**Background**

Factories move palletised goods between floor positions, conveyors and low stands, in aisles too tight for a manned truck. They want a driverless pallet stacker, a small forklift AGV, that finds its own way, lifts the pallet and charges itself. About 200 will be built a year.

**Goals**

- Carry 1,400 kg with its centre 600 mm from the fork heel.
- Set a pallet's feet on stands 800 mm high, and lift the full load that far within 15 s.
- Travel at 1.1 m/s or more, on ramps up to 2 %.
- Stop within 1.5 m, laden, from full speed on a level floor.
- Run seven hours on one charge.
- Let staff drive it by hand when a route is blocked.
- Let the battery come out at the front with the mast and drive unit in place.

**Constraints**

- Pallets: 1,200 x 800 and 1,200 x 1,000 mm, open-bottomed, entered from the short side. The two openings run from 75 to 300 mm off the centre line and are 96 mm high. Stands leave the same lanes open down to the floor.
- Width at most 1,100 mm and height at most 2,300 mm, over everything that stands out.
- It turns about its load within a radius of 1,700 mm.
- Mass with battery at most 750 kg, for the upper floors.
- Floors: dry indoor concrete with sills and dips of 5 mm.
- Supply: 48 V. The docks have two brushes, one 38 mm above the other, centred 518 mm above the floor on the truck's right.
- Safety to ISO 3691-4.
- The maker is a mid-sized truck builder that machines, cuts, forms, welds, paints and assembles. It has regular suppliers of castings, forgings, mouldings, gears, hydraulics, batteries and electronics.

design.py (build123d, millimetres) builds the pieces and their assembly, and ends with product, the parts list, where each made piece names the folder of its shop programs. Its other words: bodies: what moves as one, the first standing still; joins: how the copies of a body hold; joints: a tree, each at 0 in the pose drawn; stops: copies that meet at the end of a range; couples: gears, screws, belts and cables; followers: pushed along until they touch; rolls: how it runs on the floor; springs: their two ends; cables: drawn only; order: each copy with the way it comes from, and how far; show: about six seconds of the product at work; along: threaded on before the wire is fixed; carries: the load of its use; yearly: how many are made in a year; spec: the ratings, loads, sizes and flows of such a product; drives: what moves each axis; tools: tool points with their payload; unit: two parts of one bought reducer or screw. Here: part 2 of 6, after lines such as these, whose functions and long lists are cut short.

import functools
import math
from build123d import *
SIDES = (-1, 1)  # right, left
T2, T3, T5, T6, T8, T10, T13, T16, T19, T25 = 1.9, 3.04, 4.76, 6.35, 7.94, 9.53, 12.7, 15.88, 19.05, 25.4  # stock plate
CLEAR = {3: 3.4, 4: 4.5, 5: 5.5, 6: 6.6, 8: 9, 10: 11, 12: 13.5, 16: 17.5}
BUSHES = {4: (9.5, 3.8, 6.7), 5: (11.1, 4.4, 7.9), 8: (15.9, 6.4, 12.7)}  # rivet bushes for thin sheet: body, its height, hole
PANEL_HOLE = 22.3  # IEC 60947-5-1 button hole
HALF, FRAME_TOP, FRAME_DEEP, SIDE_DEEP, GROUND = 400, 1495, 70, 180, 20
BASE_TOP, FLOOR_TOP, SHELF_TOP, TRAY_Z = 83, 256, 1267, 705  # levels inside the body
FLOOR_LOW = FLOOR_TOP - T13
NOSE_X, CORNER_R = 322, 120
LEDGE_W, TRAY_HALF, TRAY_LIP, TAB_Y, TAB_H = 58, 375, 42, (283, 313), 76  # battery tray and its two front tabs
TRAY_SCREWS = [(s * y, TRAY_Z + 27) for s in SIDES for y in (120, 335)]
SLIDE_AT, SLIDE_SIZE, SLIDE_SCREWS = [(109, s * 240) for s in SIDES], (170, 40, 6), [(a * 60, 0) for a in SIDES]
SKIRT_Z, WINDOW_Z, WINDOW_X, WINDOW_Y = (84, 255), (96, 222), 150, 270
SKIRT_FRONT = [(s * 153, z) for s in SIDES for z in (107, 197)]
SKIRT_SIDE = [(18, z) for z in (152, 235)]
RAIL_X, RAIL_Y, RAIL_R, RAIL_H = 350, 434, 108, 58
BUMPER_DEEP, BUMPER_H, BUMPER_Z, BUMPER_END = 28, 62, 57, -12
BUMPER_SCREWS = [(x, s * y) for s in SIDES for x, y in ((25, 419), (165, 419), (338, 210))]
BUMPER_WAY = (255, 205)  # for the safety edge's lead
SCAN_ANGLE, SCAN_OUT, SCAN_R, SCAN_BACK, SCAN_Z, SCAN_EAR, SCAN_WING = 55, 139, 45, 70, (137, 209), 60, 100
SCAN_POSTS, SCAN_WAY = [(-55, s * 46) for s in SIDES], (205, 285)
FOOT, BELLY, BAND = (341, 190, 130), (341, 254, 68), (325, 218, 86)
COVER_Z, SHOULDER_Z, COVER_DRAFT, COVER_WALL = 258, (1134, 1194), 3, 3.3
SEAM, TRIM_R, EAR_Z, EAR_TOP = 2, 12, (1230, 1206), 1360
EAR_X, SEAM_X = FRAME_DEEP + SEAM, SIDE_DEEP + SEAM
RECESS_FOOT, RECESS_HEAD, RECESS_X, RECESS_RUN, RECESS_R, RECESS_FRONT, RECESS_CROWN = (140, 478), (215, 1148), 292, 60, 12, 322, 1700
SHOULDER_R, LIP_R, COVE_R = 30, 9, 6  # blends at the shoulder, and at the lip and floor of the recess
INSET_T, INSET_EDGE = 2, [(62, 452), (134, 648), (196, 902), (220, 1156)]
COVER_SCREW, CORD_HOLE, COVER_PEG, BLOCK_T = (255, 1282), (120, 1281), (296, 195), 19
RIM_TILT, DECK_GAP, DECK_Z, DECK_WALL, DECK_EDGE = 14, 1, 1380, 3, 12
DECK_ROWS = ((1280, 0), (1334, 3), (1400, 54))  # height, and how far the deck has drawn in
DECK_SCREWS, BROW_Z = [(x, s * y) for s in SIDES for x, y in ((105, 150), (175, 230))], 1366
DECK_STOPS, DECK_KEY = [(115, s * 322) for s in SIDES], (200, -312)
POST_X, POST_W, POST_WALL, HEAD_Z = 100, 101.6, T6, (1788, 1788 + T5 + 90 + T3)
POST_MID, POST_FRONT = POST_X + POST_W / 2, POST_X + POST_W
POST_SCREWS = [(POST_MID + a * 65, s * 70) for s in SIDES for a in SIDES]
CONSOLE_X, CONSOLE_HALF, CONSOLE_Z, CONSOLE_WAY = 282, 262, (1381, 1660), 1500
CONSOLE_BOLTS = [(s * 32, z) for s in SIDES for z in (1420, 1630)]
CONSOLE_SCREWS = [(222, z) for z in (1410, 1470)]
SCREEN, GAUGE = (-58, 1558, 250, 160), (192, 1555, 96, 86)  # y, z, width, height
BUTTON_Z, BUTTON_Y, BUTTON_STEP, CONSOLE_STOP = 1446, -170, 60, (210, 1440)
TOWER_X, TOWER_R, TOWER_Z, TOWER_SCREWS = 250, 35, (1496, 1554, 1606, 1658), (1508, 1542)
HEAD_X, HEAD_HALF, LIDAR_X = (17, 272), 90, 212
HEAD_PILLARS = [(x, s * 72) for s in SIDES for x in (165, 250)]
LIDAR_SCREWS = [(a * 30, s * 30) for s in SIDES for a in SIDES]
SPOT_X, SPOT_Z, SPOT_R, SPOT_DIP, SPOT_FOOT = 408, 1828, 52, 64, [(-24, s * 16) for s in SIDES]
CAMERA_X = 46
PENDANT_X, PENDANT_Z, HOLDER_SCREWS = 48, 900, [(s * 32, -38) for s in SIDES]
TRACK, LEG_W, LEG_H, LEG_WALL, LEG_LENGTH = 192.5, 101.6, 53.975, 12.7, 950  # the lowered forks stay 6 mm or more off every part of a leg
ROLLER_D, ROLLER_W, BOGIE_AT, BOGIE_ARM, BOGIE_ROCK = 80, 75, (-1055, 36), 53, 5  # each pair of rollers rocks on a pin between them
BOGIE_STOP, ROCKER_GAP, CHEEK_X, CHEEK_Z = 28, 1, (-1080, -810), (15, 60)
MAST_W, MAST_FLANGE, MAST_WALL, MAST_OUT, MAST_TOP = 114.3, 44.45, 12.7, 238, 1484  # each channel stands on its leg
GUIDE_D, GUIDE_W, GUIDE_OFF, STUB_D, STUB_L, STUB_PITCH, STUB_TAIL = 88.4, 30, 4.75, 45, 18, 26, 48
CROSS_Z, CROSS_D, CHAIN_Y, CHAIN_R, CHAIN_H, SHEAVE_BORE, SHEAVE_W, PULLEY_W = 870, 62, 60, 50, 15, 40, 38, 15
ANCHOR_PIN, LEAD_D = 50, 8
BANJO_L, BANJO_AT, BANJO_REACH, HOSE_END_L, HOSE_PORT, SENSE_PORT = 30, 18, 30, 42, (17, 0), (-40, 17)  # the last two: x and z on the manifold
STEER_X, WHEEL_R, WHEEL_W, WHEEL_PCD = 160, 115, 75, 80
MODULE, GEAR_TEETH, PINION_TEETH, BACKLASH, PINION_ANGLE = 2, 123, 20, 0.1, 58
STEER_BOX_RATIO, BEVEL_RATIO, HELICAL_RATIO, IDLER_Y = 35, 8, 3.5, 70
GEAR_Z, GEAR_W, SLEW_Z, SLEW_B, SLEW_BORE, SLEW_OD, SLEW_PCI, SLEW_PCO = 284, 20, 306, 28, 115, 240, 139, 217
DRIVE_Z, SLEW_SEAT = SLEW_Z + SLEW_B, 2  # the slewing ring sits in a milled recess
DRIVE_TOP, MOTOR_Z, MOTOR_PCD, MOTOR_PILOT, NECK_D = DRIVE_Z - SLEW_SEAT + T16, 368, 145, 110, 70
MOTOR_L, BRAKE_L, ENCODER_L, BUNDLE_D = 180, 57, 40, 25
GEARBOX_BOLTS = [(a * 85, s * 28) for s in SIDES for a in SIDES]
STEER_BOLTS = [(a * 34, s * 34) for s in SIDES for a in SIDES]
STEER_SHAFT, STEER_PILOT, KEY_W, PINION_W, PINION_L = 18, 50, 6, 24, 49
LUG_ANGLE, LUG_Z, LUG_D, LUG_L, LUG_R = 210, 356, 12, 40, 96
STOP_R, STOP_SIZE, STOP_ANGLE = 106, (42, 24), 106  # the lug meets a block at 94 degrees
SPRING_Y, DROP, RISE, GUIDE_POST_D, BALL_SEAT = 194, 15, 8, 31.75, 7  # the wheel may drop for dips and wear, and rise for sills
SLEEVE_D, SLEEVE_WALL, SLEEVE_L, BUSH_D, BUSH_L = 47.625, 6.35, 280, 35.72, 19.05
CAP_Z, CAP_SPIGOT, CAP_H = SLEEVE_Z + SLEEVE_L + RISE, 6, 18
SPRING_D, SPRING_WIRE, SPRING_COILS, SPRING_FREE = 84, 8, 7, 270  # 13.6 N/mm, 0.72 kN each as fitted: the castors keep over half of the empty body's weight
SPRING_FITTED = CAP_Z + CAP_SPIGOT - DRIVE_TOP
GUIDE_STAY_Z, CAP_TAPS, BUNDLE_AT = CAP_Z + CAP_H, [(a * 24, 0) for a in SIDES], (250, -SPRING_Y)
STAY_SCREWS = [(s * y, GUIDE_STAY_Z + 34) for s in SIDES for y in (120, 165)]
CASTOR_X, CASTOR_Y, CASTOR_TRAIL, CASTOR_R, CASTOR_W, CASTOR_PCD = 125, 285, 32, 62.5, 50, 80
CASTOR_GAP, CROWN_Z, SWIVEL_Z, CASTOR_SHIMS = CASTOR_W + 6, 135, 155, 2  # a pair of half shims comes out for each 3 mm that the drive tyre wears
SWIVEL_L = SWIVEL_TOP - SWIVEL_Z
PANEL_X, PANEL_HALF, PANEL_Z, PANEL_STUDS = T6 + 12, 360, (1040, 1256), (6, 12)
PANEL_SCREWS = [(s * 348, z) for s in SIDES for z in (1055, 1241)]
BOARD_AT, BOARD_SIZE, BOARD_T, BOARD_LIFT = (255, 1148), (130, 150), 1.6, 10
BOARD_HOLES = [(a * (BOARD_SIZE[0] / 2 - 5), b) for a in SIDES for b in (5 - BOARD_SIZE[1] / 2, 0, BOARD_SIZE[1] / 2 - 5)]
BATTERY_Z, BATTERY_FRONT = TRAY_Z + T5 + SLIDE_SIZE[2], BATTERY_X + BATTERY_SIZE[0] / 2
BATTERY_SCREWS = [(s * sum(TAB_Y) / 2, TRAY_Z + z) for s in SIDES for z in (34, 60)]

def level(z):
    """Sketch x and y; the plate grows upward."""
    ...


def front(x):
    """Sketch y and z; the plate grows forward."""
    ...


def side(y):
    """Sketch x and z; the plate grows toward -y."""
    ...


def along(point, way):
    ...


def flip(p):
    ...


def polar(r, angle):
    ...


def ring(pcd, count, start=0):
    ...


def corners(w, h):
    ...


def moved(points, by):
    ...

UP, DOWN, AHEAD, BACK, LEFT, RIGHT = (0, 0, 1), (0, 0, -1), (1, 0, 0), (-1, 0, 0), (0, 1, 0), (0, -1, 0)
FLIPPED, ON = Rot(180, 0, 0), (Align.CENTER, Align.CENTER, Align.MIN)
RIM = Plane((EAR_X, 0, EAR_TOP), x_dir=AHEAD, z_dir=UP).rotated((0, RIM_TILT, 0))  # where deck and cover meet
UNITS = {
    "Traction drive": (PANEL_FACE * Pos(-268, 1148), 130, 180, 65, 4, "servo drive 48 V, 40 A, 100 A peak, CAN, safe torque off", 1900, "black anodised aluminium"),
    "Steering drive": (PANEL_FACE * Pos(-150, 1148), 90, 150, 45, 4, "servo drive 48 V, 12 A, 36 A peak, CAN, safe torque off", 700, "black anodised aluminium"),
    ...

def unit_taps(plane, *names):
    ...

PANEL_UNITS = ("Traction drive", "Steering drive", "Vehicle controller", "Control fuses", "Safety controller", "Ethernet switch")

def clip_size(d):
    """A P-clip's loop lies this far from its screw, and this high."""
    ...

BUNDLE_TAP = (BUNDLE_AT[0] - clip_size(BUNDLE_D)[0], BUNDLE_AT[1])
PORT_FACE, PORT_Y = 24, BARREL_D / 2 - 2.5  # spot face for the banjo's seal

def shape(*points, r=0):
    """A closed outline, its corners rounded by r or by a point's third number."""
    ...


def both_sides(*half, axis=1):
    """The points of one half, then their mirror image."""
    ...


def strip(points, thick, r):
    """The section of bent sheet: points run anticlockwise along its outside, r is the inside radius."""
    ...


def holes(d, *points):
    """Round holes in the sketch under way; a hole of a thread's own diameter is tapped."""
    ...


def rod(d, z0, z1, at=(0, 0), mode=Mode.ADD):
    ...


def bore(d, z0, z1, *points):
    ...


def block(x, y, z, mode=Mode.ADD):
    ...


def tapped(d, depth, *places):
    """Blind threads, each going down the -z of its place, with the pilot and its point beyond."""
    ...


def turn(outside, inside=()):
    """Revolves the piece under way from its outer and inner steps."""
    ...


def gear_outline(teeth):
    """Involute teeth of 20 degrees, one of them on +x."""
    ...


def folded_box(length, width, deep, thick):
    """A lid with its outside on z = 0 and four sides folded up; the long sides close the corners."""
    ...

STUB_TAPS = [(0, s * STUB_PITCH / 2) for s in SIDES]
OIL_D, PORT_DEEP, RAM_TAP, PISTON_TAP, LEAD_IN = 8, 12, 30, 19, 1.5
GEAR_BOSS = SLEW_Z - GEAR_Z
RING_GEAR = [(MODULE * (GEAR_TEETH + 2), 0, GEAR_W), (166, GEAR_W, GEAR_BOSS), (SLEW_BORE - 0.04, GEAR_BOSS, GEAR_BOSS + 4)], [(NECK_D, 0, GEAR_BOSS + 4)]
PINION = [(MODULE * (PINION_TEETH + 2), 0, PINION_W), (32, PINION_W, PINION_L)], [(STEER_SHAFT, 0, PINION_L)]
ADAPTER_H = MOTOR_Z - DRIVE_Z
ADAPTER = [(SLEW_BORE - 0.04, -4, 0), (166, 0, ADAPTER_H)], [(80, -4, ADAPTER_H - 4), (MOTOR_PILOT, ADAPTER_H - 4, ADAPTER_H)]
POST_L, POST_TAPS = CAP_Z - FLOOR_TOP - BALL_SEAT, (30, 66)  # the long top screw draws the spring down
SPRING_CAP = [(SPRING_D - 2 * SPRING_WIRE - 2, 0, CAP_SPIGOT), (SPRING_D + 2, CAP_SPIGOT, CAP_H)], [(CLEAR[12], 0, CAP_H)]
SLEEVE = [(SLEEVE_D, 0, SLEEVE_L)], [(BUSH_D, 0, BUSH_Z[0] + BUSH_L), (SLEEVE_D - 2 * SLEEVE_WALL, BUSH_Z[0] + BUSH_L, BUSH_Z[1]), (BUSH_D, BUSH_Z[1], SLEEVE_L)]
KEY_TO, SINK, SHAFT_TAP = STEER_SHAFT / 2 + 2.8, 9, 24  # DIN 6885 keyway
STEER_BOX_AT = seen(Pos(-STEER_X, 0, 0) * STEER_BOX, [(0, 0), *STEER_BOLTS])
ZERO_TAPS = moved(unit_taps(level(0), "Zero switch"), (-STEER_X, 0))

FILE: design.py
EYE_TAPS, SLEW_PILOT, SLEW_HOLE = [(-100, 130), (100, -130), (-100, -130)], SLEW_OD + 0.08, 190  # eye bolts lift the drive unit out


def make_drive_blank():
    with BuildPart() as plate:
        with BuildSketch():
            add(shape(*both_sides((-142, 150), (-55, SPRING_Y + 46), (55, SPRING_Y + 46), (142, 160)), r=25))
            holes(SLEW_HOLE, (0, 0))
            holes(SLEEVE_D + 0.4, *[(0, s * SPRING_Y) for s in SIDES])
            holes(STEER_PILOT, STEER_BOX_AT[0])
            holes(10, *EYE_TAPS)
            holes(8, *ring(SLEW_PCO, 12))
            holes(6, *STEER_BOX_AT[1:])
            holes(4, *ZERO_TAPS)
        extrude(amount=T16)
    return plate.part


def make_drive_plate():
    """The ring's seat and the gearbox's bore set the steering gears' centres; both are cut in one set-up after welding."""
    with BuildPart() as plate:
        add(make_drive_blank())
        bore(SLEW_PILOT, 0, SLEW_SEAT)
    return plate.part


def make_steering_stop():
    with BuildPart() as stop:
        with BuildSketch():
            RectangleRounded(*STOP_SIZE, 3)
        extrude(amount=T13)
    return stop.part


def make_ring_gear():
    with BuildPart() as gear:
        turn([(210, *RING_GEAR[0][0][1:]), *RING_GEAR[0][1:]], RING_GEAR[1])
        extrude(gear_outline(GEAR_TEETH) - Face(Wire.make_circle(100)), GEAR_W, dir=UP)
        bore(CLEAR[8], 0, GEAR_BOSS, *ring(SLEW_PCI, 6, 30))
        bore(15, 0, SINK, *ring(SLEW_PCI, 6, 30))
        bore(10, 0, GEAR_W, *GEARBOX_BOLTS)
    return gear.part


def make_pinion():
    with BuildPart() as pinion:
        turn([(34, *PINION[0][0][1:]), PINION[0][1]], PINION[1])
        extrude(gear_outline(PINION_TEETH) - Face(Wire.make_circle(14)), PINION_W, dir=UP)
        block((0, KEY_TO), (-KEY_W / 2, KEY_W / 2), (0, PINION_L), Mode.SUBTRACT)
    return pinion.part


LUG_DEEP, LUG_BORE, LUG_PIN = 83 - LUG_R + LUG_L, LUG_D - 0.03, LUG_D + 0.01  # press fit for an m6 dowel


def make_motor_adapter():
    with BuildPart() as adapter:
        turn(*ADAPTER)
        bore(CLEAR[8], 0, ADAPTER_H, *ring(SLEW_PCI, 6))
        bore(15, ADAPTER_H - 12, ADAPTER_H, *ring(SLEW_PCI, 6))
        bore(8, 0, ADAPTER_H, *ring(MOTOR_PCD, 4, 45))
        with Locations(along((*polar(83, LUG_ANGLE), LUG_Z - DRIVE_Z), (*polar(1, LUG_ANGLE), 0))):
            Hole(LUG_BORE / 2, LUG_DEEP + 6)
    return adapter.part


def make_guide_post():
    with BuildPart() as post:
        rod(GUIDE_POST_D, 0, POST_L)
        chamfer(post.edges().filter_by(GeomType.CIRCLE), LEAD_IN)
        tapped(12, POST_TAPS[0], FLIPPED)
        tapped(12, POST_TAPS[1], Pos(0, 0, POST_L))
    return post.part


def make_guide_sleeve():
    with BuildPart() as sleeve:
        turn(*SLEEVE)
    return sleeve.part


def make_spring_cap():
    with BuildPart() as cap:
        turn(*SPRING_CAP)
        bore(8, 0, CAP_H, *CAP_TAPS)
    return cap.part


def make_guide_stay():
    """Holds both posts' heads to the bulkhead; its holes are wide, to take them where their bushes set them."""
    out, inside, tip = SPRING_Y + 32, SPRING_Y - 32, STEER_X + 42
    with BuildPart() as stay:
        extrude(Plane.XZ * strip([(T6, 54), (T6, 0), (BUNDLE_AT[0] + 20, 0)], T6, 8), out, both=True)
        with BuildSketch():
            add(shape((0, -out - 5), (BUNDLE_AT[0] + 10, -out - 5), (BUNDLE_AT[0] + 10, -inside, 12), (130, -inside, 30), (55, -110, 30), (55, 110, 30), (130, inside, 30), (tip, inside, 12), (tip, out + 5), (0, out + 5)))
            holes(24, *[(STEER_X, s * SPRING_Y) for s in SIDES])
            holes(11, *[p for s in SIDES for p in moved(CAP_TAPS, (STEER_X, s * SPRING_Y))])
            holes(6, BUNDLE_TAP)
        extrude(amount=60, mode=Mode.INTERSECT)
        with BuildSketch(front(T6)):
            with Locations(*moved(STAY_SCREWS, (0, -GUIDE_STAY_Z))):
                Circle(6.5)
        extrude(amount=T6, mode=Mode.SUBTRACT)
    return stay.part


ARM_Y, ARM_H, ARM_SCREWS = 34, ENCODER_L + 8, [(a * 12, 52) for a in SIDES]


def make_cable_arm():
    """Stands on the brake and reaches over the encoder, to hold the motor's cables on the steering axis."""
    with BuildPart() as arm:
        extrude(Plane.YZ * shape((ARM_Y + 27, 0), (ARM_Y + 27, T3), (ARM_Y + T3, T3, T3), (ARM_Y + T3, ARM_H, 2 * T3), (-10, ARM_H), (-10, ARM_H - T3), (ARM_Y, ARM_H - T3, T3), (ARM_Y, 0, 2 * T3)), 21, both=True)
        bore(CLEAR[5], 0, T3, *ARM_SCREWS)
        bore(6, ARM_H - T3, ARM_H, (0, clip_size(BUNDLE_D)[0]))
    return arm.part


def make_drive_spring():
    return make_tube(SPRING_D, SPRING_D - 2 * SPRING_WIRE, SPRING_FITTED)


# ---------------------------------------------------------------- castors and load rollers
HOUSING = [(64, 0, SWIVEL_L - 12), (95, SWIVEL_L - 12, SWIVEL_L)], [(51.98, 0, 15), (46, 15, SWIVEL_L - 17), (51.98, SWIVEL_L - 17, SWIVEL_L)]  # 52 N7 seats for 6205 bearings
PIN_FOOT = SWIVEL_Z - CROWN_Z - T10
KINGPIN = [(44, 0, PIN_FOOT - 2), (31, PIN_FOOT - 2, PIN_FOOT), (25.01, PIN_FOOT, PIN_FOOT + SWIVEL_L - 2)]  # 25 k6
CASTOR_AXLE = [(27, -5, 0), (19.95, 0, CASTOR_GAP + 2 * T6)]
BOGIE_PIN = [(24, -3, 0), (19.96, 0, LEG_W + 2 * T10)]
ROCKER_OUT, SPACER_L, AXLE_END, ROCKER_BUSH = LEG_W / 2 - ROCKER_GAP, 2.5, 15, (23, 20, 10)
ROCKER_IN = ROCKER_OUT - T10
ROLLER_AXLE = [(AXLE_END + 0.04, -ROCKER_OUT, -ROCKER_IN), (19.98, -ROCKER_IN, ROCKER_IN), (AXLE_END - 0.03, ROCKER_IN, ROCKER_OUT)]  # pressed into the inner rocker; the outer one slides off, and the rollers after it
ROCKER_AXLES = [(a * BOGIE_ARM, ROLLER_D / 2 - BOGIE_AT[1]) for a in SIDES]
AXLE_TAP = 18


def make_castor_housing():
    with BuildPart() as housing:
        turn(*HOUSING)
        bore(8, SWIVEL_L - 12, SWIVEL_L, *ring(CASTOR_PCD, 4, 45))
    return housing.part


def make_kingpin():
    with BuildPart() as pin:
        turn(KINGPIN)
        tapped(12, SHAFT_TAP, FLIPPED)
        tapped(10, SHAFT_TAP, Pos(0, 0, KINGPIN[-1][2]))
    return pin.part


def make_castor_crown():
    with BuildPart() as crown:
        with BuildSketch():
            add(shape(*both_sides((-46, 43), (30, 43)), r=8))
            holes(CLEAR[12], (0, 0))
        extrude(amount=T10)
    return crown.part


def make_castor_cheek():
    with BuildPart() as cheek:
        with BuildSketch():
            add(shape((-40, CROWN_Z), (-CASTOR_TRAIL - 25, CASTOR_R - 22, 16), (-CASTOR_TRAIL + 17, CASTOR_R - 22, 16), (24, CROWN_Z)))
            holes(20, (-CASTOR_TRAIL, CASTOR_R))
        extrude(amount=T6)
    return cheek.part


def make_castor_axle():
    with BuildPart() as axle:
        turn(CASTOR_AXLE)
        tapped(8, AXLE_TAP, Pos(0, 0, CASTOR_AXLE[-1][2]))
    return axle.part


def make_castor_shim():
    """One half of a shim: with the castor's screws slackened, it is drawn off them sideways by its corners."""
    with BuildPart() as shim:
        with BuildSketch():
            add(shape((-50, 0.5), (50, 0.5), (50, 50, 6), (-50, 50, 6)))
            holes(38, (0, 0))
            for x, y in ring(CASTOR_PCD, 4, 45)[:2]:
                with Locations((x, 0)):
                    SlotCenterToCenter(2 * y, CLEAR[8], rotation=90, mode=Mode.SUBTRACT)
        extrude(amount=T3)
    return shim.part


def make_roller_axle():
    with BuildPart() as axle:
        turn(ROLLER_AXLE)
    return axle.part


def make_rocker():
    """One side of a bogie, about its pin; a screw in the leg's cheek limits its swing."""
    end, high = BOGIE_ARM + 19, ROCKER_AXLES[0][1]
    with BuildPart() as rocker:
        with BuildSketch():
            add(shape(*both_sides((30, -21, 40), (end, high - 18, 15), (end, high + 19, 16), axis=0)))
            holes(ROCKER_BUSH[0], (0, 0))
            holes(AXLE_END, *ROCKER_AXLES)
            holes(13, (BOGIE_STOP, 0))
        extrude(amount=T10)
    return rocker.part


def make_bogie_pin():
    with BuildPart() as pin:
        turn(BOGIE_PIN)
        tapped(8, AXLE_TAP, Pos(0, 0, BOGIE_PIN[-1][2]))
    return pin.part


# ---------------------------------------------------------------- cover, inset and deck
def crown_of(nose, corner_x, corner_r):
    """The y of the corner's centre, and the radius of the crowned front that blends into it."""
    lean = math.radians(COVER_DRAFT)
    corner_y = HALF - (corner_x - EAR_X) * math.tan(lean) - corner_r / math.cos(lean)
    return corner_y, ((nose - corner_x) ** 2 + corner_y**2 - corner_r**2) / (2 * (nose - corner_x - corner_r))


def on_crown(plan, y, z):
    """A place on the hood's front, its z pointing out and its y up."""
    crown = crown_of(*plan)[1]
    return Pos(plan[0] - crown, 0, z) * Rot(0, 0, math.degrees(math.asin(y / crown))) * front(crown).location


def hood_plan(nose, corner_x, corner_r, wall=0.0, rear=EAR_X):
    """A hood from above: drafted sides, round corners and a crowned front; wall draws it that much smaller."""
    lean, r = math.radians(COVER_DRAFT), corner_r - wall
    corner_y, crown = crown_of(nose, corner_x, corner_r)
    bend = [(corner_x + r * math.cos(a), corner_y + r * math.sin(a)) for a in (math.pi / 2 - lean, math.pi / 4, math.asin(corner_y / (crown - corner_r)))]
    back = (rear, bend[0][1] + (bend[0][0] - rear) * math.tan(lean))
    with BuildSketch(mode=Mode.PRIVATE) as plan:
        with BuildLine():
            Polyline(flip(bend[0]), flip(back), back, bend[0])
            ThreePointArc(*bend)
            ThreePointArc(bend[2], (nose - wall, 0), flip(bend[2]))
            ThreePointArc(*map(flip, bend[::-1]))
        make_face()
    return plan.sketch_local


@functools.cache
def cover_skin(wall=0.0, past=0.0):
    """The cover as one solid, or with wall the room inside it; past lengthens it beyond its trimmed edges."""
    foot = [a + (a - b) * past / (SHOULDER_Z[0] - COVER_Z) for a, b in zip(FOOT, BELLY)]
    rows = [(COVER_Z - past, foot), (SHOULDER_Z[0], BELLY), (SHOULDER_Z[1], BAND), (EAR_TOP + past, BAND)]
    with BuildPart(mode=Mode.PRIVATE) as pocket:  # the shield-shaped recess, its walls at 45 degrees
        for grow in (0, RECESS_RUN):
            with BuildSketch(front(RECESS_X - wall * math.sqrt(2) + grow)):
                add(shape(*both_sides((*RECESS_FOOT, RECESS_R), (*RECESS_HEAD, 2), axis=0)))
                if grow:
                    offset(amount=grow)
        loft(ruled=True)
        with Locations((RECESS_FRONT - RECESS_CROWN, 0, RECESS_HEAD[1])):
            Cylinder(RECESS_CROWN - wall, 2 * RECESS_HEAD[1], rotation=(0, 0, 180), mode=Mode.SUBTRACT)
        fillet(pocket.edges(Select.NEW), COVE_R + wall)
    with BuildPart(mode=Mode.PRIVATE) as skin:
        loft([Pos(0, 0, z) * hood_plan(*plan, wall, EAR_X - past) for z, plan in rows], ruled=True)
        for z, radius in zip(SHOULDER_Z, (SHOULDER_R - wall, SHOULDER_R + wall)):
            fillet([e for e in skin.edges() if abs(e.center().Z - z) < 0.01 and e.center().X > BAND[1]], radius)
        add(pocket.part, mode=Mode.SUBTRACT)
        fillet(skin.edges(Select.NEW), LIP_R - wall)
    return skin.part


# The screw holes are oversize: ABS grows against the steel frame as it warms
COVER_HOLES = [(7.5, on_crown(BAND, s * COVER_SCREW[0], COVER_SCREW[1])) for s in SIDES] + [(14, on_crown(BAND, *CORD_HOLE))]


def cover_trim():
    """What is routed off each side, round the side plate, to leave an ear."""
    slope = (EAR_Z[0] - EAR_Z[1]) / (SEAM_X - EAR_X)
    return shape((EAR_X - 30, COVER_Z - 30), (SEAM_X, COVER_Z - 30), (SEAM_X, EAR_Z[1], TRIM_R), (EAR_X - 30, EAR_Z[0] + 30 * slope))


def make_cover():
    with BuildPart() as cover:
        add(cover_skin())
        add(cover_skin(COVER_WALL, 5), mode=Mode.SUBTRACT)
        split(bisect_by=RIM, keep=Keep.BOTTOM)
        extrude(Plane.XZ * cover_trim(), HALF + 5, both=True, mode=Mode.SUBTRACT)
        for d, place in COVER_HOLES:
            with Locations(place):
                Hole(d / 2, 10)
    return cover.part


def make_inset():
    """The dark shield, curved to the floor of the recess; its origin is on the cover's centre line."""
    with BuildPart() as inset:
        with BuildSketch():
            with Locations((-RECESS_CROWN, 0)):
                Circle(RECESS_CROWN + INSET_T)
                Circle(RECESS_CROWN, mode=Mode.SUBTRACT)
        extrude(amount=SHOULDER_Z[1])
        with BuildSketch(front(-40)):
            with BuildLine():
                right = Spline(*INSET_EDGE)
                mirror(right, Plane.YZ)
                for y, z in (INSET_EDGE[0], INSET_EDGE[-1]):
                    Line((-y, z), (y, z))
            make_face()
        extrude(amount=60, mode=Mode.INTERSECT)
    return inset.part


def make_cover_block():
    """Glued inside the cover's foot."""
    with BuildPart() as foot:
        with BuildSketch():
            add(shape((-16, -35, 8), (60, -35), (60, 35), (-16, 35, 8)))
            add(Pos(*[-v for v in COVER_PEG]) * hood_plan(*FOOT, COVER_WALL + 0.05), mode=Mode.INTERSECT)
            holes(13.6, (0, 0))
        extrude(amount=BLOCK_T)
    return foot.part


def make_cover_block_right():
    with BuildPart() as foot:
        add(mirror(make_cover_block(), Plane.XZ, mode=Mode.PRIVATE))
    return foot.part


@functools.cache
def deck_skin(wall=0.0, past=0.0):
    """The deck as one solid, standing on its rim, or with wall the room inside it."""
    with BuildPart(mode=Mode.PRIVATE) as skin:
        sections = []
        for k, (z, draw) in enumerate(DECK_ROWS):
            extra = wall * (math.hypot(1, BROW_LEAN) - 1) * (k == 2)  # keeps the wall even on the sloping brow
            sections.append(Pos(0, 0, z - wall / 3 * (k > 0)) * hood_plan(BAND[0] - 2 * draw / 3 - extra, BAND[1], BAND[2] - draw * 2 / 3, wall + draw / 3, EAR_X - 60))
        loft(sections, ruled=True)
        split(bisect_by=level(DECK_Z - wall), keep=Keep.BOTTOM)
        fillet([e for e in faces().sort_by(Axis.Z)[-1].edges() if e.center().X > EAR_X - 59], DECK_EDGE - wall)
    with BuildPart(mode=Mode.PRIVATE) as own:
        add(RIM.to_local_coords(skin.part))
        split(bisect_by=level(DECK_GAP - past), keep=Keep.TOP)
        split(bisect_by=front(-past), keep=Keep.TOP)
    return own.part


DECK_TOP = RIM.location.inverse() * Pos(0, 0, DECK_Z)  # the deck's level top, in its own frame
DECK_HOLES = [(PANEL_HOLE, p) for p in (*DECK_STOPS, DECK_KEY)] + [(CLEAR[6], p) for p in DECK_SCREWS]
BROW_LEAN = (DECK_ROWS[2][1] - DECK_ROWS[1][1]) / (DECK_ROWS[2][0] - DECK_ROWS[1][0])
BROW = along((BAND[0] - DECK_ROWS[1][1] - BROW_LEAN * (BROW_Z - DECK_ROWS[1][0]), 0, BROW_Z), (1, 0, BROW_LEAN))  # the screw in the middle of the sloping front
BROW_HOLE, BROW_SEAT = RIM.location.inverse() * BROW, BROW * Pos(0, 0, -DECK_WALL - 0.5)


def deck_notch():
    return shape(*both_sides((EAR_X - 20, POST_W / 2 + 2), (POST_FRONT + 2, POST_W / 2 + 2, 5)))


def make_deck():
    with BuildPart() as deck:
        add(deck_skin())
        add(deck_skin(DECK_WALL, 5), mode=Mode.SUBTRACT)
        extrude(DECK_TOP * deck_notch(), 10, both=True, mode=Mode.SUBTRACT)
        for d, at in DECK_HOLES:
            with Locations(DECK_TOP * Pos(*at)):
                Hole(d / 2, 6)
        with Locations(BROW_HOLE):
            Hole(CLEAR[6] / 2, 6)
    return deck.part


def make_deck_lug():
    """Stands on the shelf and leans back under the deck's brow."""
    seat, slope = Vector(BROW_SEAT.position.X, BROW_SEAT.position.Z), Vector(-BROW_LEAN, 1).normalized()
    knee, tip = seat - slope * 26, seat + slope * 10
    with BuildPart() as lug:
        extrude(Plane.XZ * strip([(knee.X, SHELF_TOP), (knee.X, knee.Y), (tip.X, tip.Y)], T5, 6), 14, both=True)
        with Locations(BROW_SEAT):
            Hole(3, T5 + 1)
    return lug.part


# ---------------------------------------------------------------- skirt, bumper and scanner brackets
def wrap(x, y, rear=0):
    return [(rear, -y), (x, -y), (x, y), (rear, y)]


def make_skirt():
    with BuildPart() as skirt:
        extrude(level(SKIRT_Z[0]) * strip(wrap(NOSE_X + T3, HALF + T3), T3, CORNER_R), SKIRT_Z[1] - SKIRT_Z[0])
        for s in SIDES:
            block((WINDOW_X, RAIL_X), (s * WINDOW_Y, s * RAIL_Y), WINDOW_Z, Mode.SUBTRACT)
        with BuildSketch(Plane.XZ):
            with Locations(*SKIRT_SIDE):
                Circle(CLEAR[6] / 2)
        extrude(amount=RAIL_Y, both=True, mode=Mode.SUBTRACT)
        with BuildSketch(front(NOSE_X)):
            with Locations(*SKIRT_FRONT):
                Circle(CLEAR[6] / 2)
            with Locations(*unit_taps(front(0), "Docking sensor")):
                Circle(BUSHES[4][2] / 2)
            with Locations(tuple(UNITS["Docking sensor"][0].position)[1:]):
                Circle(4.5)
        extrude(amount=T3, mode=Mode.SUBTRACT)
    return skirt.part


def make_bumper_ledge():
    with BuildPart() as ledge:
        with BuildSketch():
            add(shape(*both_sides((BUMPER_END, RAIL_Y), (RAIL_X, RAIL_Y, RAIL_R))))
            add(shape(*both_sides((2 * BUMPER_END, HALF + T3 + 1), (NOSE_X + T3 + 1, HALF + T3 + 1, CORNER_R + T3 + 1))), mode=Mode.SUBTRACT)
            holes(CLEAR[6], *BUMPER_SCREWS)
        extrude(amount=T3)
    return ledge.part


def make_bumper_rail():
    with BuildPart() as rail:
        extrude(strip(wrap(RAIL_X + T5, RAIL_Y + T5, BUMPER_END), T5, RAIL_R), RAIL_H)
        with Locations(along((RAIL_X + T5, BUMPER_WAY[1], RAIL_H / 2), AHEAD)):
            Hole(4.5, T5)
    return rail.part


def make_safety_edge():
    with BuildPart() as edge:
        with BuildLine() as path:
            FilletPolyline(*wrap(RAIL_X + T5, RAIL_Y + T5, BUMPER_END), radius=RAIL_R + T5)
        with BuildSketch(Plane((BUMPER_END, -RAIL_Y - T5, 0), RIGHT, BACK)):
            add(shape(*both_sides((0, BUMPER_H / 2), (BUMPER_DEEP, BUMPER_H / 2, 22))))
            add(shape(*both_sides((5, BUMPER_H / 2 - 6), (BUMPER_DEEP - 5, BUMPER_H / 2 - 6, 16))), mode=Mode.SUBTRACT)
        sweep(path=path.line)
    return edge.part


SCAN_MID = sum(SCAN_Z) / 2


def make_scanner_bracket():
    web = -SCAN_BACK - T3
    with BuildPart() as bracket:
        extrude(Plane.XZ * strip([(0, SCAN_Z[1]), (web, SCAN_Z[1]), (web, SCAN_Z[0]), (0, SCAN_Z[0])], T3, T3), SCAN_WING, both=True)
        with BuildSketch():  # the flanges stand out of the skirt as guards, on both sides of the scanner
            add(shape(*both_sides((web - 1, SCAN_WING + 1), (web + 10, SCAN_WING + 1), (0, SCAN_R + 5, 4), (0, SCAN_R - 5))))
            Circle(SCAN_R + 1, mode=Mode.SUBTRACT)
        extrude(amount=FLOOR_TOP, mode=Mode.INTERSECT)
        bore(CLEAR[5], 0, FLOOR_TOP, *SCAN_POSTS)  # the lower holes let the key through
        with BuildSketch(front(web)):
            with Locations(*[(s * SCAN_EAR, SCAN_MID) for s in SIDES]):
                Circle(BUSHES[5][2] / 2)
            with Locations((0, SCAN_MID)):
                Circle(9)
        extrude(amount=T3, mode=Mode.SUBTRACT)
    return bracket.part


SCAN_SPACER, SPACER_TAP = [(12.5, 0, FLOOR_LOW - SCAN_Z[1])], 10


def make_scanner_spacer():
    with BuildPart() as spacer:
        turn(SCAN_SPACER)
        tapped(5, SPACER_TAP, FLIPPED, Pos(0, 0, SCAN_SPACER[0][2]))
    return spacer.part


# ---------------------------------------------------------------- post, console and head
POST_Z = SHELF_TOP + T8
POST_WAY = 25


def make_post():
    with BuildPart() as post:
        with BuildSketch():
            RectangleRounded(POST_W, POST_W, POST_WALL + 1)
            RectangleRounded(POST_W - 2 * POST_WALL, POST_W - 2 * POST_WALL, 1, mode=Mode.SUBTRACT)
        extrude(amount=HEAD_Z[0] - POST_Z)
        with BuildSketch(front(POST_W / 2)):  # behind the console
            with Locations(*moved(CONSOLE_BOLTS, (0, -POST_Z))):
                Circle(3)
            with Locations((0, CONSOLE_WAY - POST_Z)):
                Circle(POST_WAY / 2)
        extrude(amount=-POST_WALL, mode=Mode.SUBTRACT)
    return post.part


def make_post_foot():
    with BuildPart() as foot:
        with BuildSketch():
            RectangleRounded(158, 170, 10)
            holes(70, (0, 0))
            holes(CLEAR[6], *moved(POST_SCREWS, (-POST_MID, 0)))
        extrude(amount=T8)
    return foot.part


HEAD_MID, HEAD_L = sum(HEAD_X) / 2, HEAD_X[1] - HEAD_X[0]
CAMERA_SCREWS = [(CAMERA_X, s * 20) for s in SIDES]


def make_head_floor():
    with BuildPart() as floor:
        with BuildSketch():
            with Locations((HEAD_MID, 0)):
                RectangleRounded(HEAD_L - 2 * T3 - 1, 2 * (HEAD_HALF - T3) - 1, 3)
            holes(70, (POST_MID, 0))
            holes(15, (CAMERA_X, 0))
            holes(CLEAR[6], *HEAD_PILLARS)
            holes(CLEAR[5], *CAMERA_SCREWS)
        extrude(amount=T5)
    return floor.part


HOOD = Pos(HEAD_MID, 0, HEAD_Z[1]) * FLIPPED
SPOT_TAPS = [(s * (SPOT_R + T3 + u), SPOT_Z + v) for s in SIDES for u, v in SPOT_FOOT]


def make_head_hood():
    with BuildPart() as hood:
        folded_box(HEAD_L, 2 * HEAD_HALF, HEAD_Z[1] - HEAD_Z[0], T3)
        bore(CLEAR[6], 0, T3, *moved(HEAD_PILLARS, (-HEAD_MID, 0)))
        extrude(Pos(LIDAR_X - HEAD_MID, 0) * shape(*both_sides((-38, 42), (38, 42)), r=6), T3, mode=Mode.SUBTRACT)
        with BuildSketch(front(HEAD_L / 2)):
            with Locations(*[(y, HEAD_Z[1] - z) for y, z in SPOT_TAPS]):
                Circle(BUSHES[5][2] / 2)
            with Locations((0, HEAD_Z[1] - SPOT_Z)):
                Circle(4.5)
        extrude(amount=-T3, mode=Mode.SUBTRACT)
    return hood.part


def make_lidar_plate():
    with BuildPart() as plate:
        with BuildSketch():
            RectangleRounded(120, 166, 8)
            holes(30, (0, 0))
            holes(CLEAR[6], *LIDAR_SCREWS, *moved(HEAD_PILLARS, (-LIDAR_X, 0)))
        extrude(amount=T6)
    return plate.part

def make_lamp_arm():
    """Its heel is the origin; the arm runs along x and the foot toward -y."""
    reach = SPOT_X - HEAD_X[1]
    with BuildPart() as arm:
        extrude(strip([(reach + 20, 0), (0, 0), (0, -36)], T3, T3), 28, both=True)
        with BuildSketch(Plane.XZ):
            add(shape(*both_sides((-1, 28), (reach + 20, 28, 18))))
            holes(CLEAR[8], (reach, 0))
        extrude(amount=40, mode=Mode.INTERSECT)
        with BuildSketch(Plane.YZ):
            with Locations(*SPOT_FOOT):
                Circle(CLEAR[5] / 2)
        extrude(amount=T3, mode=Mode.SUBTRACT)
    return arm.part


CONSOLE_MID, CONSOLE_H = sum(CONSOLE_Z) / 2, CONSOLE_Z[1] - CONSOLE_Z[0]
CONSOLE = Plane((CONSOLE_X, 0, CONSOLE_MID), LEFT, BACK).location  # sketch y, and depth below the middle
BUTTONS = [(BUTTON_Y + k * BUTTON_STEP, BUTTON_Z) for k in range(6)]
BEZEL = 14


def bezel_screws(y, z, w, h):
    return moved(corners(w - BEZEL + 2, h - BEZEL + 2), (y, z))


def make_console_shell():
    face = lambda points: [(y, CONSOLE_MID - z) for y, z in points]
    with BuildPart() as shell:
        folded_box(2 * CONSOLE_HALF, CONSOLE_H, CONSOLE_X - POST_FRONT, T2)
        bore(PANEL_HOLE, 0, T2, *face([*BUTTONS, CONSOLE_STOP]))
        for y, z, w, h in (SCREEN, GAUGE):
            with BuildSketch():
                with Locations(*face([(y, z)])):
                    RectangleRounded(w - 2 * BEZEL + 1, h - 2 * BEZEL + 1, 2)
            extrude(amount=T2, mode=Mode.SUBTRACT)
            bore(CLEAR[3], 0, T2, *face(bezel_screws(y, z, w, h)))
        with BuildSketch(Plane.YZ):
            with Locations(*[(CONSOLE_MID - z, CONSOLE_X - x) for x, z in CONSOLE_SCREWS + [(TOWER_X, z) for z in TOWER_SCREWS]]):
                Circle(CLEAR[4] / 2)
            with Locations((CONSOLE_MID - sum(TOWER_SCREWS) / 2, CONSOLE_X - TOWER_X)):
                Circle(4.5)
        extrude(amount=CONSOLE_HALF, both=True, mode=Mode.SUBTRACT)
    return shell.part


def make_console_back():
    half = CONSOLE_HALF - T2 - 0.1
    with BuildPart() as back:
        extrude(level(CONSOLE_Z[0] + T2 + 0.5) * strip([(POST_FRONT + 32, half), (POST_FRONT, half), (POST_FRONT, -half), (POST_FRONT + 32, -half)], T3, T3), CONSOLE_H - 2 * T2 - 1)
        with BuildSketch(front(POST_FRONT)):
            with Locations(*CONSOLE_BOLTS):
                Circle(CLEAR[6] / 2)
            with Locations((0, CONSOLE_WAY)):
                Circle(POST_WAY / 2 + 2)
        extrude(amount=T3, mode=Mode.SUBTRACT)
        with BuildSketch(Plane.XZ):
            with Locations(*CONSOLE_SCREWS):
                Circle(BUSHES[4][2] / 2)
        extrude(amount=CONSOLE_HALF, both=True, mode=Mode.SUBTRACT)
    return back.part


# ---------------------------------------------------------------- trays, plates and holders
def make_battery_tray():
    """Open in front: the battery slides in between two tabs, and its ears are screwed to them."""
    back = [(T6, TRAY_LIP), (T6, 0)]
    with BuildPart() as tray:
        extrude(Plane.XZ * strip([*back, (BATTERY_FRONT - 13, 0)], T5, 6), TRAY_HALF, both=True)
        for s in SIDES:
            extrude(side(s * sum(TAB_Y) / 2) * strip([*back, (BATTERY_FRONT, 0), (BATTERY_FRONT, TAB_H)], T5, 6), (TAB_Y[1] - TAB_Y[0]) / 2, both=True)
        bore(5, 0, T5, *[p for at in SLIDE_AT for p in moved(SLIDE_SCREWS, at)])
        for x, d, points in ((T6, CLEAR[8], TRAY_SCREWS), (BATTERY_FRONT - T5, BUSHES[8][2], BATTERY_SCREWS)):
            with BuildSketch(front(x)):
                with Locations(*moved(points, (0, -TRAY_Z))):
                    Circle(d / 2)
            extrude(amount=T5, mode=Mode.SUBTRACT)
    return tray.part


SLIDE_SINK = 12.2  # an ISO 10642 M5 head lies 0.5 under the face


def make_slide_strip():
    length, width, thick = SLIDE_SIZE
    with BuildPart() as slide:
        with BuildSketch():
            RectangleRounded(length, width, 6)
        extrude(amount=thick)
        with Locations(*[(*p, thick) for p in SLIDE_SCREWS]):
            CounterSinkHole(CLEAR[5] / 2, SLIDE_SINK / 2, counter_sink_angle=90)
    return slide.part


def make_electrical_plate():
    with BuildPart() as plate:
        with BuildSketch():
            add(shape(*both_sides((PANEL_HALF, PANEL_Z[0]), (PANEL_HALF, PANEL_Z[1]), axis=0), r=5))
            holes(CLEAR[6], *PANEL_SCREWS)
            holes(BUSHES[4][2], *unit_taps(front(0), *PANEL_UNITS))
            holes(3, *moved(BOARD_HOLES, BOARD_AT))
        extrude(amount=T3)
    return plate.part


def make_io_board():
    with BuildPart() as board:
        with BuildSketch():
            Rectangle(*BOARD_SIZE)
            holes(3.2, *BOARD_HOLES)
        extrude(amount=BOARD_T)
    return board.part


def make_pendant_holder():
    """The origin is where its shelf meets the side plate."""
    with BuildPart() as holder:
        extrude(Plane.YZ * strip([(0, -54), (0, 0), (-84, 0)], T3, T3), 44, both=True)
        extrude(Pos(0, -46) * shape(*both_sides((-26, 26), (26, 26)), r=6), T3, dir=DOWN, mode=Mode.SUBTRACT)
        block((-9, 9), (-90, -70), (-T3, 0), Mode.SUBTRACT)  # lets the cord out when the pendant is lifted
        with BuildSketch(Plane.XZ):
            with Locations(*HOLDER_SCREWS):
                Circle(CLEAR[6] / 2)
        extrude(amount=T3, mode=Mode.SUBTRACT)
    return holder.part


# ---------------------------------------------------------------- bought: standard parts
SCREW_HEADS = {  # diameter, height, key
    "ISO4762": {3: (5.5, 3, 2.5), 4: (7, 4, 3), 5: (8.5, 5, 4), 6: (10, 6, 5), 8: (13, 8, 6), 10: (16, 10, 8), 12: (18, 12, 10), 16: (24, 16, 14)},
    "ISO7380": {3: (5.7, 1.65, 2), 4: (7.6, 2.2, 2.5), 5: (9.5, 2.75, 3), 6: (10.5, 3.3, 4), 8: (14, 4.4, 5), 10: (17.5, 5.5, 6)}}
WASHERS = {6: (18, 6.4, 1.6), 8: (24, 8.4, 2), 10: (30, 10.5, 2.5), 12: (35, 13, 5)}  # ISO 7093; M12 is DIN 6340
STAY_WASHER = (23, 8.4, 4)  # DIN 6340, thick enough to bridge the guide stay's wide holes


@functools.cache
def make_screw(standard, d, length):
    head, high, key = SCREW_HEADS[standard][d]
    crown = [(head / 2, 0.9 * high), (0.45 * head, high)] if standard == "ISO4762" else [(head / 2, 0.15 * high), (0.42 * head, 0.55 * high), (0.24 * head, high)]
    with BuildPart() as screw:
        revolve(Plane.XZ * shape((0, -length), (0.42 * d, -length), (d / 2, 0.08 * d - length), (d / 2, 0), (head / 2, 0), *crown, (0, high)), Axis.Z)
        with BuildSketch(level(high)):
            RegularPolygon(key / 2, 6, major_radius=False)
        extrude(amount=-0.55 * high, mode=Mode.SUBTRACT)
    return screw.part


def make_bolt(d, length, flats, high):
    with BuildPart() as bolt:
        with BuildSketch():
            RegularPolygon(flats / 2, 6, major_radius=False)
        extrude(amount=high)
        rod(d, -length, 0)
    return bolt.part


def make_tube(outside, inside, length):
    with BuildPart() as tube:
        rod(outside, 0, length)
        bore(inside, 0, length)
    return tube.part


def make_dowel(d, length):
    with BuildPart() as dowel:
        turn([(d, 0, length)])
    return dowel.part


def make_inner_ring(d, outside, wide):
    return make_tube(d + 0.32 * (outside - d), d, wide)


def make_outer_ring(d, outside, wide):
    with BuildPart() as outer:
        rod(outside, 0, wide)
        bore(d + 0.32 * (outside - d) + 0.1, 0, wide)
        for z in (0, wide - 0.3):
            bore(outside - 0.32 * (outside - d), z, z + 0.3)
    return outer.part


def make_standoff(d, flats, length, stud):
    """A hexagon pillar, tapped at the top; with a stud below, or tapped there too."""
    with BuildPart() as pillar:
        with BuildSketch():
            RegularPolygon(flats / 2, 6, major_radius=False)
        extrude(amount=length)
        bore(d, length - min(2.5 * d, length - 2), length)
        rod(d, -stud, 0) if stud else bore(d, 0, 2.5 * d)
    return pillar.part


def make_stud_pillar(d, flats, length, studs):
    """A hexagon pillar with a stud at each end."""
    with BuildPart() as pillar:
        with BuildSketch():
            RegularPolygon(flats / 2, 6, major_radius=False)
        extrude(amount=length)
        rod(d, -studs[0], length + studs[1])
    return pillar.part


def make_nut(d, flats, high):
    with BuildPart() as nut:
        with BuildSketch():
            RegularPolygon(flats / 2, 6, major_radius=False)
        extrude(amount=high)
        corner, bevel = flats / math.sqrt(3) + 0.01, 0.062 * flats
        revolve(Plane.XZ * shape((d / 2, 0), (flats / 2, 0), (corner, bevel), (corner, high - bevel), (flats / 2, high), (d / 2, high)), Axis.Z, mode=Mode.INTERSECT)
    return nut.part


def make_sunk_screw():
    """ISO 10642 M5 x 10."""
    with BuildPart() as screw:
        revolve(Plane.XZ * shape((0, -10), (2, -10), (2.5, -9.5), (2.5, -3.1), (5.6, 0), (0, 0)), Axis.Z)
        with BuildSketch():
            RegularPolygon(1.5, 6, major_radius=False)
        extrude(amount=-1.9, mode=Mode.SUBTRACT)
    return screw.part


def make_stud(d, length):
    with BuildPart() as stud:
        rod(d, -length, 0)
    return stud.part


def make_plain_pin(d, length):
    with BuildPart() as pin:
        rod(d, 0, length)
        chamfer(pin.edges().filter_by(GeomType.CIRCLE), d / 10)
    return pin.part


CLIP_T = 2.2


def make_p_clip(d):
    """Its screw is the origin; the cable runs along y, on the -x side."""
    off, high = clip_size(d)
    with BuildPart() as clip:
        with BuildSketch(Plane.XZ):
            add(shape((-off, 0), (7.5, 0), (7.5, CLIP_T), (-off, CLIP_T)))
            with Locations((-off, high)):
                Circle(high)
            holes(d, (-off, high))
        extrude(amount=7.5, both=True)
        bore(6.4, 0, CLIP_T)
    return clip.part


def make_chain_anchor():
    """The origin is on the plate that it passes through; the chain's pin lies along y."""
    with BuildPart() as anchor:
        rod(16, -T25 - 30, ANCHOR_PIN - 20)
        extrude(Plane.XZ * shape(*both_sides((11, ANCHOR_PIN - 20), (11, ANCHOR_PIN + 8, 7), axis=0)), 12, both=True)
        with Locations((0, 0, ANCHOR_PIN + 1)), GridLocations(0, 9, 1, 2):
            Box(24, 4.6, 20, mode=Mode.SUBTRACT)  # for the chain's plates
        with Locations((0, 0, ANCHOR_PIN)):
            Cylinder(3, 27, rotation=(90, 0, 0))
    return anchor.part


def make_sheave_race():
    return make_tube(56, SHEAVE_BORE, SHEAVE_W)


def make_sheave():
    tread = 2 * CHAIN_R - CHAIN_H
    with BuildPart() as sheave:
        turn([(tread + 13, 1, 6), (tread, 6, SHEAVE_W - 6), (tread + 13, SHEAVE_W - 6, SHEAVE_W - 1)], [(56.1, 1, SHEAVE_W - 1)])
    return sheave.part


def make_cable_pulley():
    with BuildPart() as pulley:
        turn([(2 * CHAIN_R + LEAD_D, 0, PULLEY_W)], [(SHEAVE_BORE + 0.2, 0, PULLEY_W)])
        with BuildSketch(Plane.XZ):
            with Locations((CHAIN_R + LEAD_D, PULLEY_W / 2)):
                SlotCenterToCenter(2 * LEAD_D - 3, LEAD_D + 3)
        revolve(axis=Axis.Z, mode=Mode.SUBTRACT)
    return pulley.part


def make_breather():
    with BuildPart() as breather:
        turn([(5, -6, 0), (8, 0, 7)])
    return breather.part


def make_grommet(hole, cable, wall):
    with BuildPart() as grommet:
        turn([(hole + 1.6, -wall - 2, -wall), (hole, -wall, 0), (hole + 5, 0, 2)], [(cable, -wall - 2, 2)])
    return grommet.part


def make_rivet_bush(d, sheet):
    """Its body lies behind the sheet, on z = 0, and its spigot fills the hole."""
    body, high, spigot = BUSHES[d]
    with BuildPart() as bush:
        rod(body, 0, high)
        rod(spigot + 0.02, 0.2 - sheet, 0)
        bore(d, -sheet, high)
    return bush.part


def make_key():
    with BuildPart() as key:
        with BuildSketch(Plane.YZ):
            SlotOverall(36, KEY_W, rotation=90)
        extrude(amount=KEY_W)
    return key.part


def make_port_fitting():
    """The banjo's hollow screw, with the burst valve in its shank; the origin is on the port's face."""
    with BuildPart() as fitting:
        with BuildSketch(level(BANJO_L)):
            RegularPolygon(9.5, 6, major_radius=False)
        extrude(amount=7)
        rod(14, -10, BANJO_L)
        bore(7, -10, BANJO_AT + 4)
        with Locations((0, 0, BANJO_AT)):
            Cylinder(3, 14, rotation=(0, 90, 0), mode=Mode.SUBTRACT)
    return fitting.part


def make_port_banjo():
    """Its branch points along x, and ends in an ISO 8434-1 8L cone."""
    with BuildPart() as banjo:
        rod(PORT_FACE - 1, 0, BANJO_L)
        with Locations(along((0, 0, BANJO_AT), AHEAD)):
            Cylinder(7, BANJO_REACH, align=ON)
            Cylinder(3, BANJO_REACH, align=ON, mode=Mode.SUBTRACT)
        bore(14.1, 0, BANJO_L)
        bore(17, BANJO_AT - 5, BANJO_AT + 5)
    return banjo.part


def make_hose_end():
    """Swivel nut and crimped ferrule; the origin is on the cone that it seals on."""
    with BuildPart() as end:
        with BuildSketch(level(-10)):
            RegularPolygon(8.5, 6, major_radius=False)
        extrude(amount=17)
        turn([(11, 7, 11), (18.5, 11, HOSE_END_L)])
        bore(14, -10, 0)
        bore(5.5, 0, HOSE_END_L)
    return end.part


# ---------------------------------------------------------------- bought: wheels and bearings
def make_tyre(d, core, wide):
    with BuildPart() as tyre:
        rod(d, -wide / 2, wide / 2)
        fillet(tyre.edges().filter_by(GeomType.CIRCLE), 3)
        bore(core, -wide / 2, wide / 2)
    return tyre.part


def make_roller_core():
    half = ROLLER_W / 2
    with BuildPart() as core:
        turn([(60, -half, half)], [(46.98, -half, 14 - half), (41, 14 - half, half - 14), (46.98, half - 14, half)])
    return core.part


def make_castor_centre():
    with BuildPart() as centre:
        revolve(Plane.XZ * shape(*both_sides((23.55, 27), (29.5, 27), (29.5, 3.5), (46, 3.5), (46, CASTOR_W / 2), (CASTOR_R - 10, CASTOR_W / 2))), Axis.Z)
    return centre.part


def make_castor_bearings():
    with BuildPart() as bearings:
        turn([(26, -27.5, -26.5), (47, -26.5, -12.5), (26, -12.5, 12.5), (47, 12.5, 26.5), (26, 26.5, 27.5)], [(20, -27.5, 27.5)])
    return bearings.part


def make_wheel_rim():
    """Its axis is z; the web lies on the gearbox's flange at z = 4."""
    half = WHEEL_W / 2
    with BuildPart() as rim:
        revolve(Plane.XZ * shape((25, 4), (86, 4, 5), (86, -half), (95, -half), (95, half), (86, half), (86, 16, 5), (25, 16)), Axis.Z)
        bore(CLEAR[12], 4, 16, *ring(WHEEL_PCD, 5))
    return rim.part


def slew_track(gap):
    r, v = 89 + gap, 7.9
    return [(r - 0.2 + gap, SLEW_B), (r - 0.2 + gap, SLEW_B / 2 + v), (r + v, SLEW_B / 2), (r - 0.2 + gap, SLEW_B / 2 - v), (r - 0.2 + gap, 0)]


def make_slew_outer_ring():
    with BuildPart() as outer:
        revolve(Plane.XZ * shape((SLEW_OD / 2, 0), (SLEW_OD / 2, SLEW_B), *slew_track(0.1)), Axis.Z)
        bore(CLEAR[8], 0, SLEW_B, *ring(SLEW_PCO, 12))
        bore(14, 0, 8.6, *ring(SLEW_PCO, 12))
    return outer.part


def make_slew_inner_ring():
    with BuildPart() as inner:
        revolve(Plane.XZ * shape((SLEW_BORE / 2, 0), (SLEW_BORE / 2, SLEW_B), *slew_track(0)), Axis.Z)
        bore(8, 0, SLEW_B, *ring(SLEW_PCI, 12))
    return inner.part


def make_mast_roller_stub():
    """The fixed part of a combined bearing, with the side roller in its end; z points at the channel's web."""
    end = GUIDE_OFF + GUIDE_W
    with BuildPart() as stub:
        turn([(STUB_D - 0.03, -STUB_L, 0), (59, 0, GUIDE_OFF), (STUB_D, GUIDE_OFF, end - 4), (54, end - 4, end)])
        with Locations((0, 0, GUIDE_OFF + MAST_FLANGE - MAST_WALL - 0.2 - 13)):
            Cylinder(13, 15, rotation=(0, 90, 0))
        bore(8, -STUB_L, 0, *STUB_TAPS)
        with BuildSketch(level(-STUB_L)):  # socket of the side roller's setting screw
            RegularPolygon(2.5, 6, major_radius=False)
        extrude(amount=6, mode=Mode.SUBTRACT)
    return stub.part


def make_mast_roller_ring():
    end = GUIDE_OFF + GUIDE_W
    with BuildPart() as roller:
        turn([(GUIDE_D, GUIDE_OFF + 0.1, end)], [(STUB_D + 0.1, GUIDE_OFF + 0.1, end - 4.1), (55, end - 4.1, end)])
    return roller.part


# ---------------------------------------------------------------- bought: traction gearbox and motor
AXLE = Pos(0, 0, WHEEL_R) * Rot(90, 0, 0)  # its z points to the right
CHEST_Z, INPUT_TOP, MOTOR_SHAFT = 2 * WHEEL_R + 6, 345, 22


def make_gearbox_case():
    with BuildPart(mode=Mode.PRIVATE) as crown:
        turn([(100, -100, -88), (180, -88, -42), (90, -42, -12)])
    with BuildPart(mode=Mode.PRIVATE) as crown_room:
        rod(45.1, -93, -11)
        rod(166, -82, -49)
    with BuildPart() as case:
        rod(210, GEAR_Z - 12, GEAR_Z)
        rod(NECK_D - 0.04, GEAR_Z, 320)
        rod(100, CHEST_Z, GEAR_Z - 12)
        rod(124, CHEST_Z, GEAR_Z - 12, (0, IDLER_Y))
        rod(56, 170, CHEST_Z, (0, IDLER_Y + 2))
        add(AXLE * crown.part)
        add(AXLE * crown_room.part, mode=Mode.SUBTRACT)
        bore(112, CHEST_Z + 7, CHEST_Z + 27, (0, IDLER_Y))
        bore(36, CHEST_Z + 7, CHEST_Z + 27)
        bore(30.1, CHEST_Z + 27, 320)
        bore(24.1, 175, GEAR_Z - 5, (0, IDLER_Y))
        bore(CLEAR[10], GEAR_Z - 12, GEAR_Z, *GEARBOX_BOLTS)
    return case.part


def make_gearbox_input():
    with BuildPart() as shaft:
        rod(2 * IDLER_Y / (1 + HELICAL_RATIO), CHEST_Z + 7.1, CHEST_Z + 26.9)
        rod(30, CHEST_Z + 26.9, INPUT_TOP)
        bore(MOTOR_SHAFT, INPUT_TOP - 22, INPUT_TOP)
        block((0, 13.5), (-3, 3), (INPUT_TOP - 22, INPUT_TOP), Mode.SUBTRACT)
    return shaft.part


def make_gearbox_idler():
    with BuildPart() as idler:
        rod(2 * IDLER_Y * HELICAL_RATIO / (1 + HELICAL_RATIO) - 0.4, CHEST_Z + 7.1, CHEST_Z + 26.9)
        rod(24, 198, GEAR_Z - 6)
        with Locations((0, 0, 177)):
            Cone(8, 10, 21, align=ON)
    return idler.part


def make_gearbox_output():
    with BuildPart() as axle:
        turn([(45, -92, -59.5), (160, -59.5, -49.1), (45, -49.1, -11.9), (110, -11.9, 4), (49.95, 4, 14)])
        bore(12, -11.9, 4, *ring(WHEEL_PCD, 5))
    return axle.part


def make_traction_stator():
    with BuildPart() as stator:
        with BuildSketch():
            RectangleRounded(130, 130, 16)
        extrude(amount=12)
        rod(MOTOR_PILOT - 0.04, -3.5, 0)
        with BuildSketch(level(12)):
            Circle(62)
            with PolarLocations(62, 24, 7.5):
                Rectangle(10, 7, mode=Mode.SUBTRACT)  # cooling ribs
        extrude(amount=MOTOR_L - 12)
        block((-88, -55), (-28, 28), (110, 165))  # terminal box
        bore(70, 20, MOTOR_L - 20)
        bore(MOTOR_SHAFT + 0.1, -4, MOTOR_L)
        bore(CLEAR[8], 0, 12, *ring(MOTOR_PCD, 4, 45))
    return stator.part


def make_traction_rotor():
    low = INPUT_TOP - 20 - MOTOR_Z
    with BuildPart() as rotor:
        rod(MOTOR_SHAFT, low, MOTOR_L + BRAKE_L + 8)
        rod(69, 20.1, MOTOR_L - 20.1)
        block((0, 13.4), (-3, 3), (low, low + 26))  # key
    return rotor.part


def make_brake_body():
    with BuildPart() as brake:
        turn([(128, 0, BRAKE_L)], [(36, 0, 9), (100, 9, 18.2), (36, 18.2, BRAKE_L)])
        bore(5, BRAKE_L - 10, BRAKE_L, *ARM_SCREWS)
    return brake.part


def make_encoder(d, high):
    with BuildPart() as encoder:
        rod(d, 0, high)
        fillet(encoder.edges().sort_by(Axis.Z)[-1], 4)
        bore(24, 0, 10)
    return encoder.part


# ---------------------------------------------------------------- bought: steering gear motor
STEER_BOX_L, SERVO_L = 95, 110


def make_steering_case():
    with BuildPart() as case:
        with BuildSketch():
            RectangleRounded(84, 84, 8)
        extrude(amount=10)
        rod(78, 10, STEER_BOX_L)
        rod(STEER_PILOT - 0.04, -10, 0)
        bore(24.1, -10, 25)
        bore(62, 25, 75)
        bore(14.1, 75, STEER_BOX_L)
        bore(CLEAR[6], 0, 10, *STEER_BOLTS)
    return case.part


def make_steering_output():
    shoulder = GEAR_Z - 1 + PINION_L - DRIVE_TOP
    with BuildPart() as shaft:
        turn([(STEER_SHAFT - 0.02, shoulder - PINION_L + 0.5, shoulder), (24, shoulder, 25.1), (60, 25.1, 74.9)])
        bore(15, 50, 75)
        bore(6, shoulder - PINION_L, shoulder - PINION_L + 16)
        add(Pos(KEY_TO - KEY_W - 0.3, 0, shoulder - 21) * make_key(), mode=Mode.SUBTRACT)
    return shaft.part


def make_steering_stator():
    with BuildPart() as stator:
        with BuildSketch():
            RectangleRounded(60, 60, 9)
        extrude(amount=SERVO_L)
        bore(34, 12, SERVO_L - 12)
        bore(14.1, 0, SERVO_L)
    return stator.part
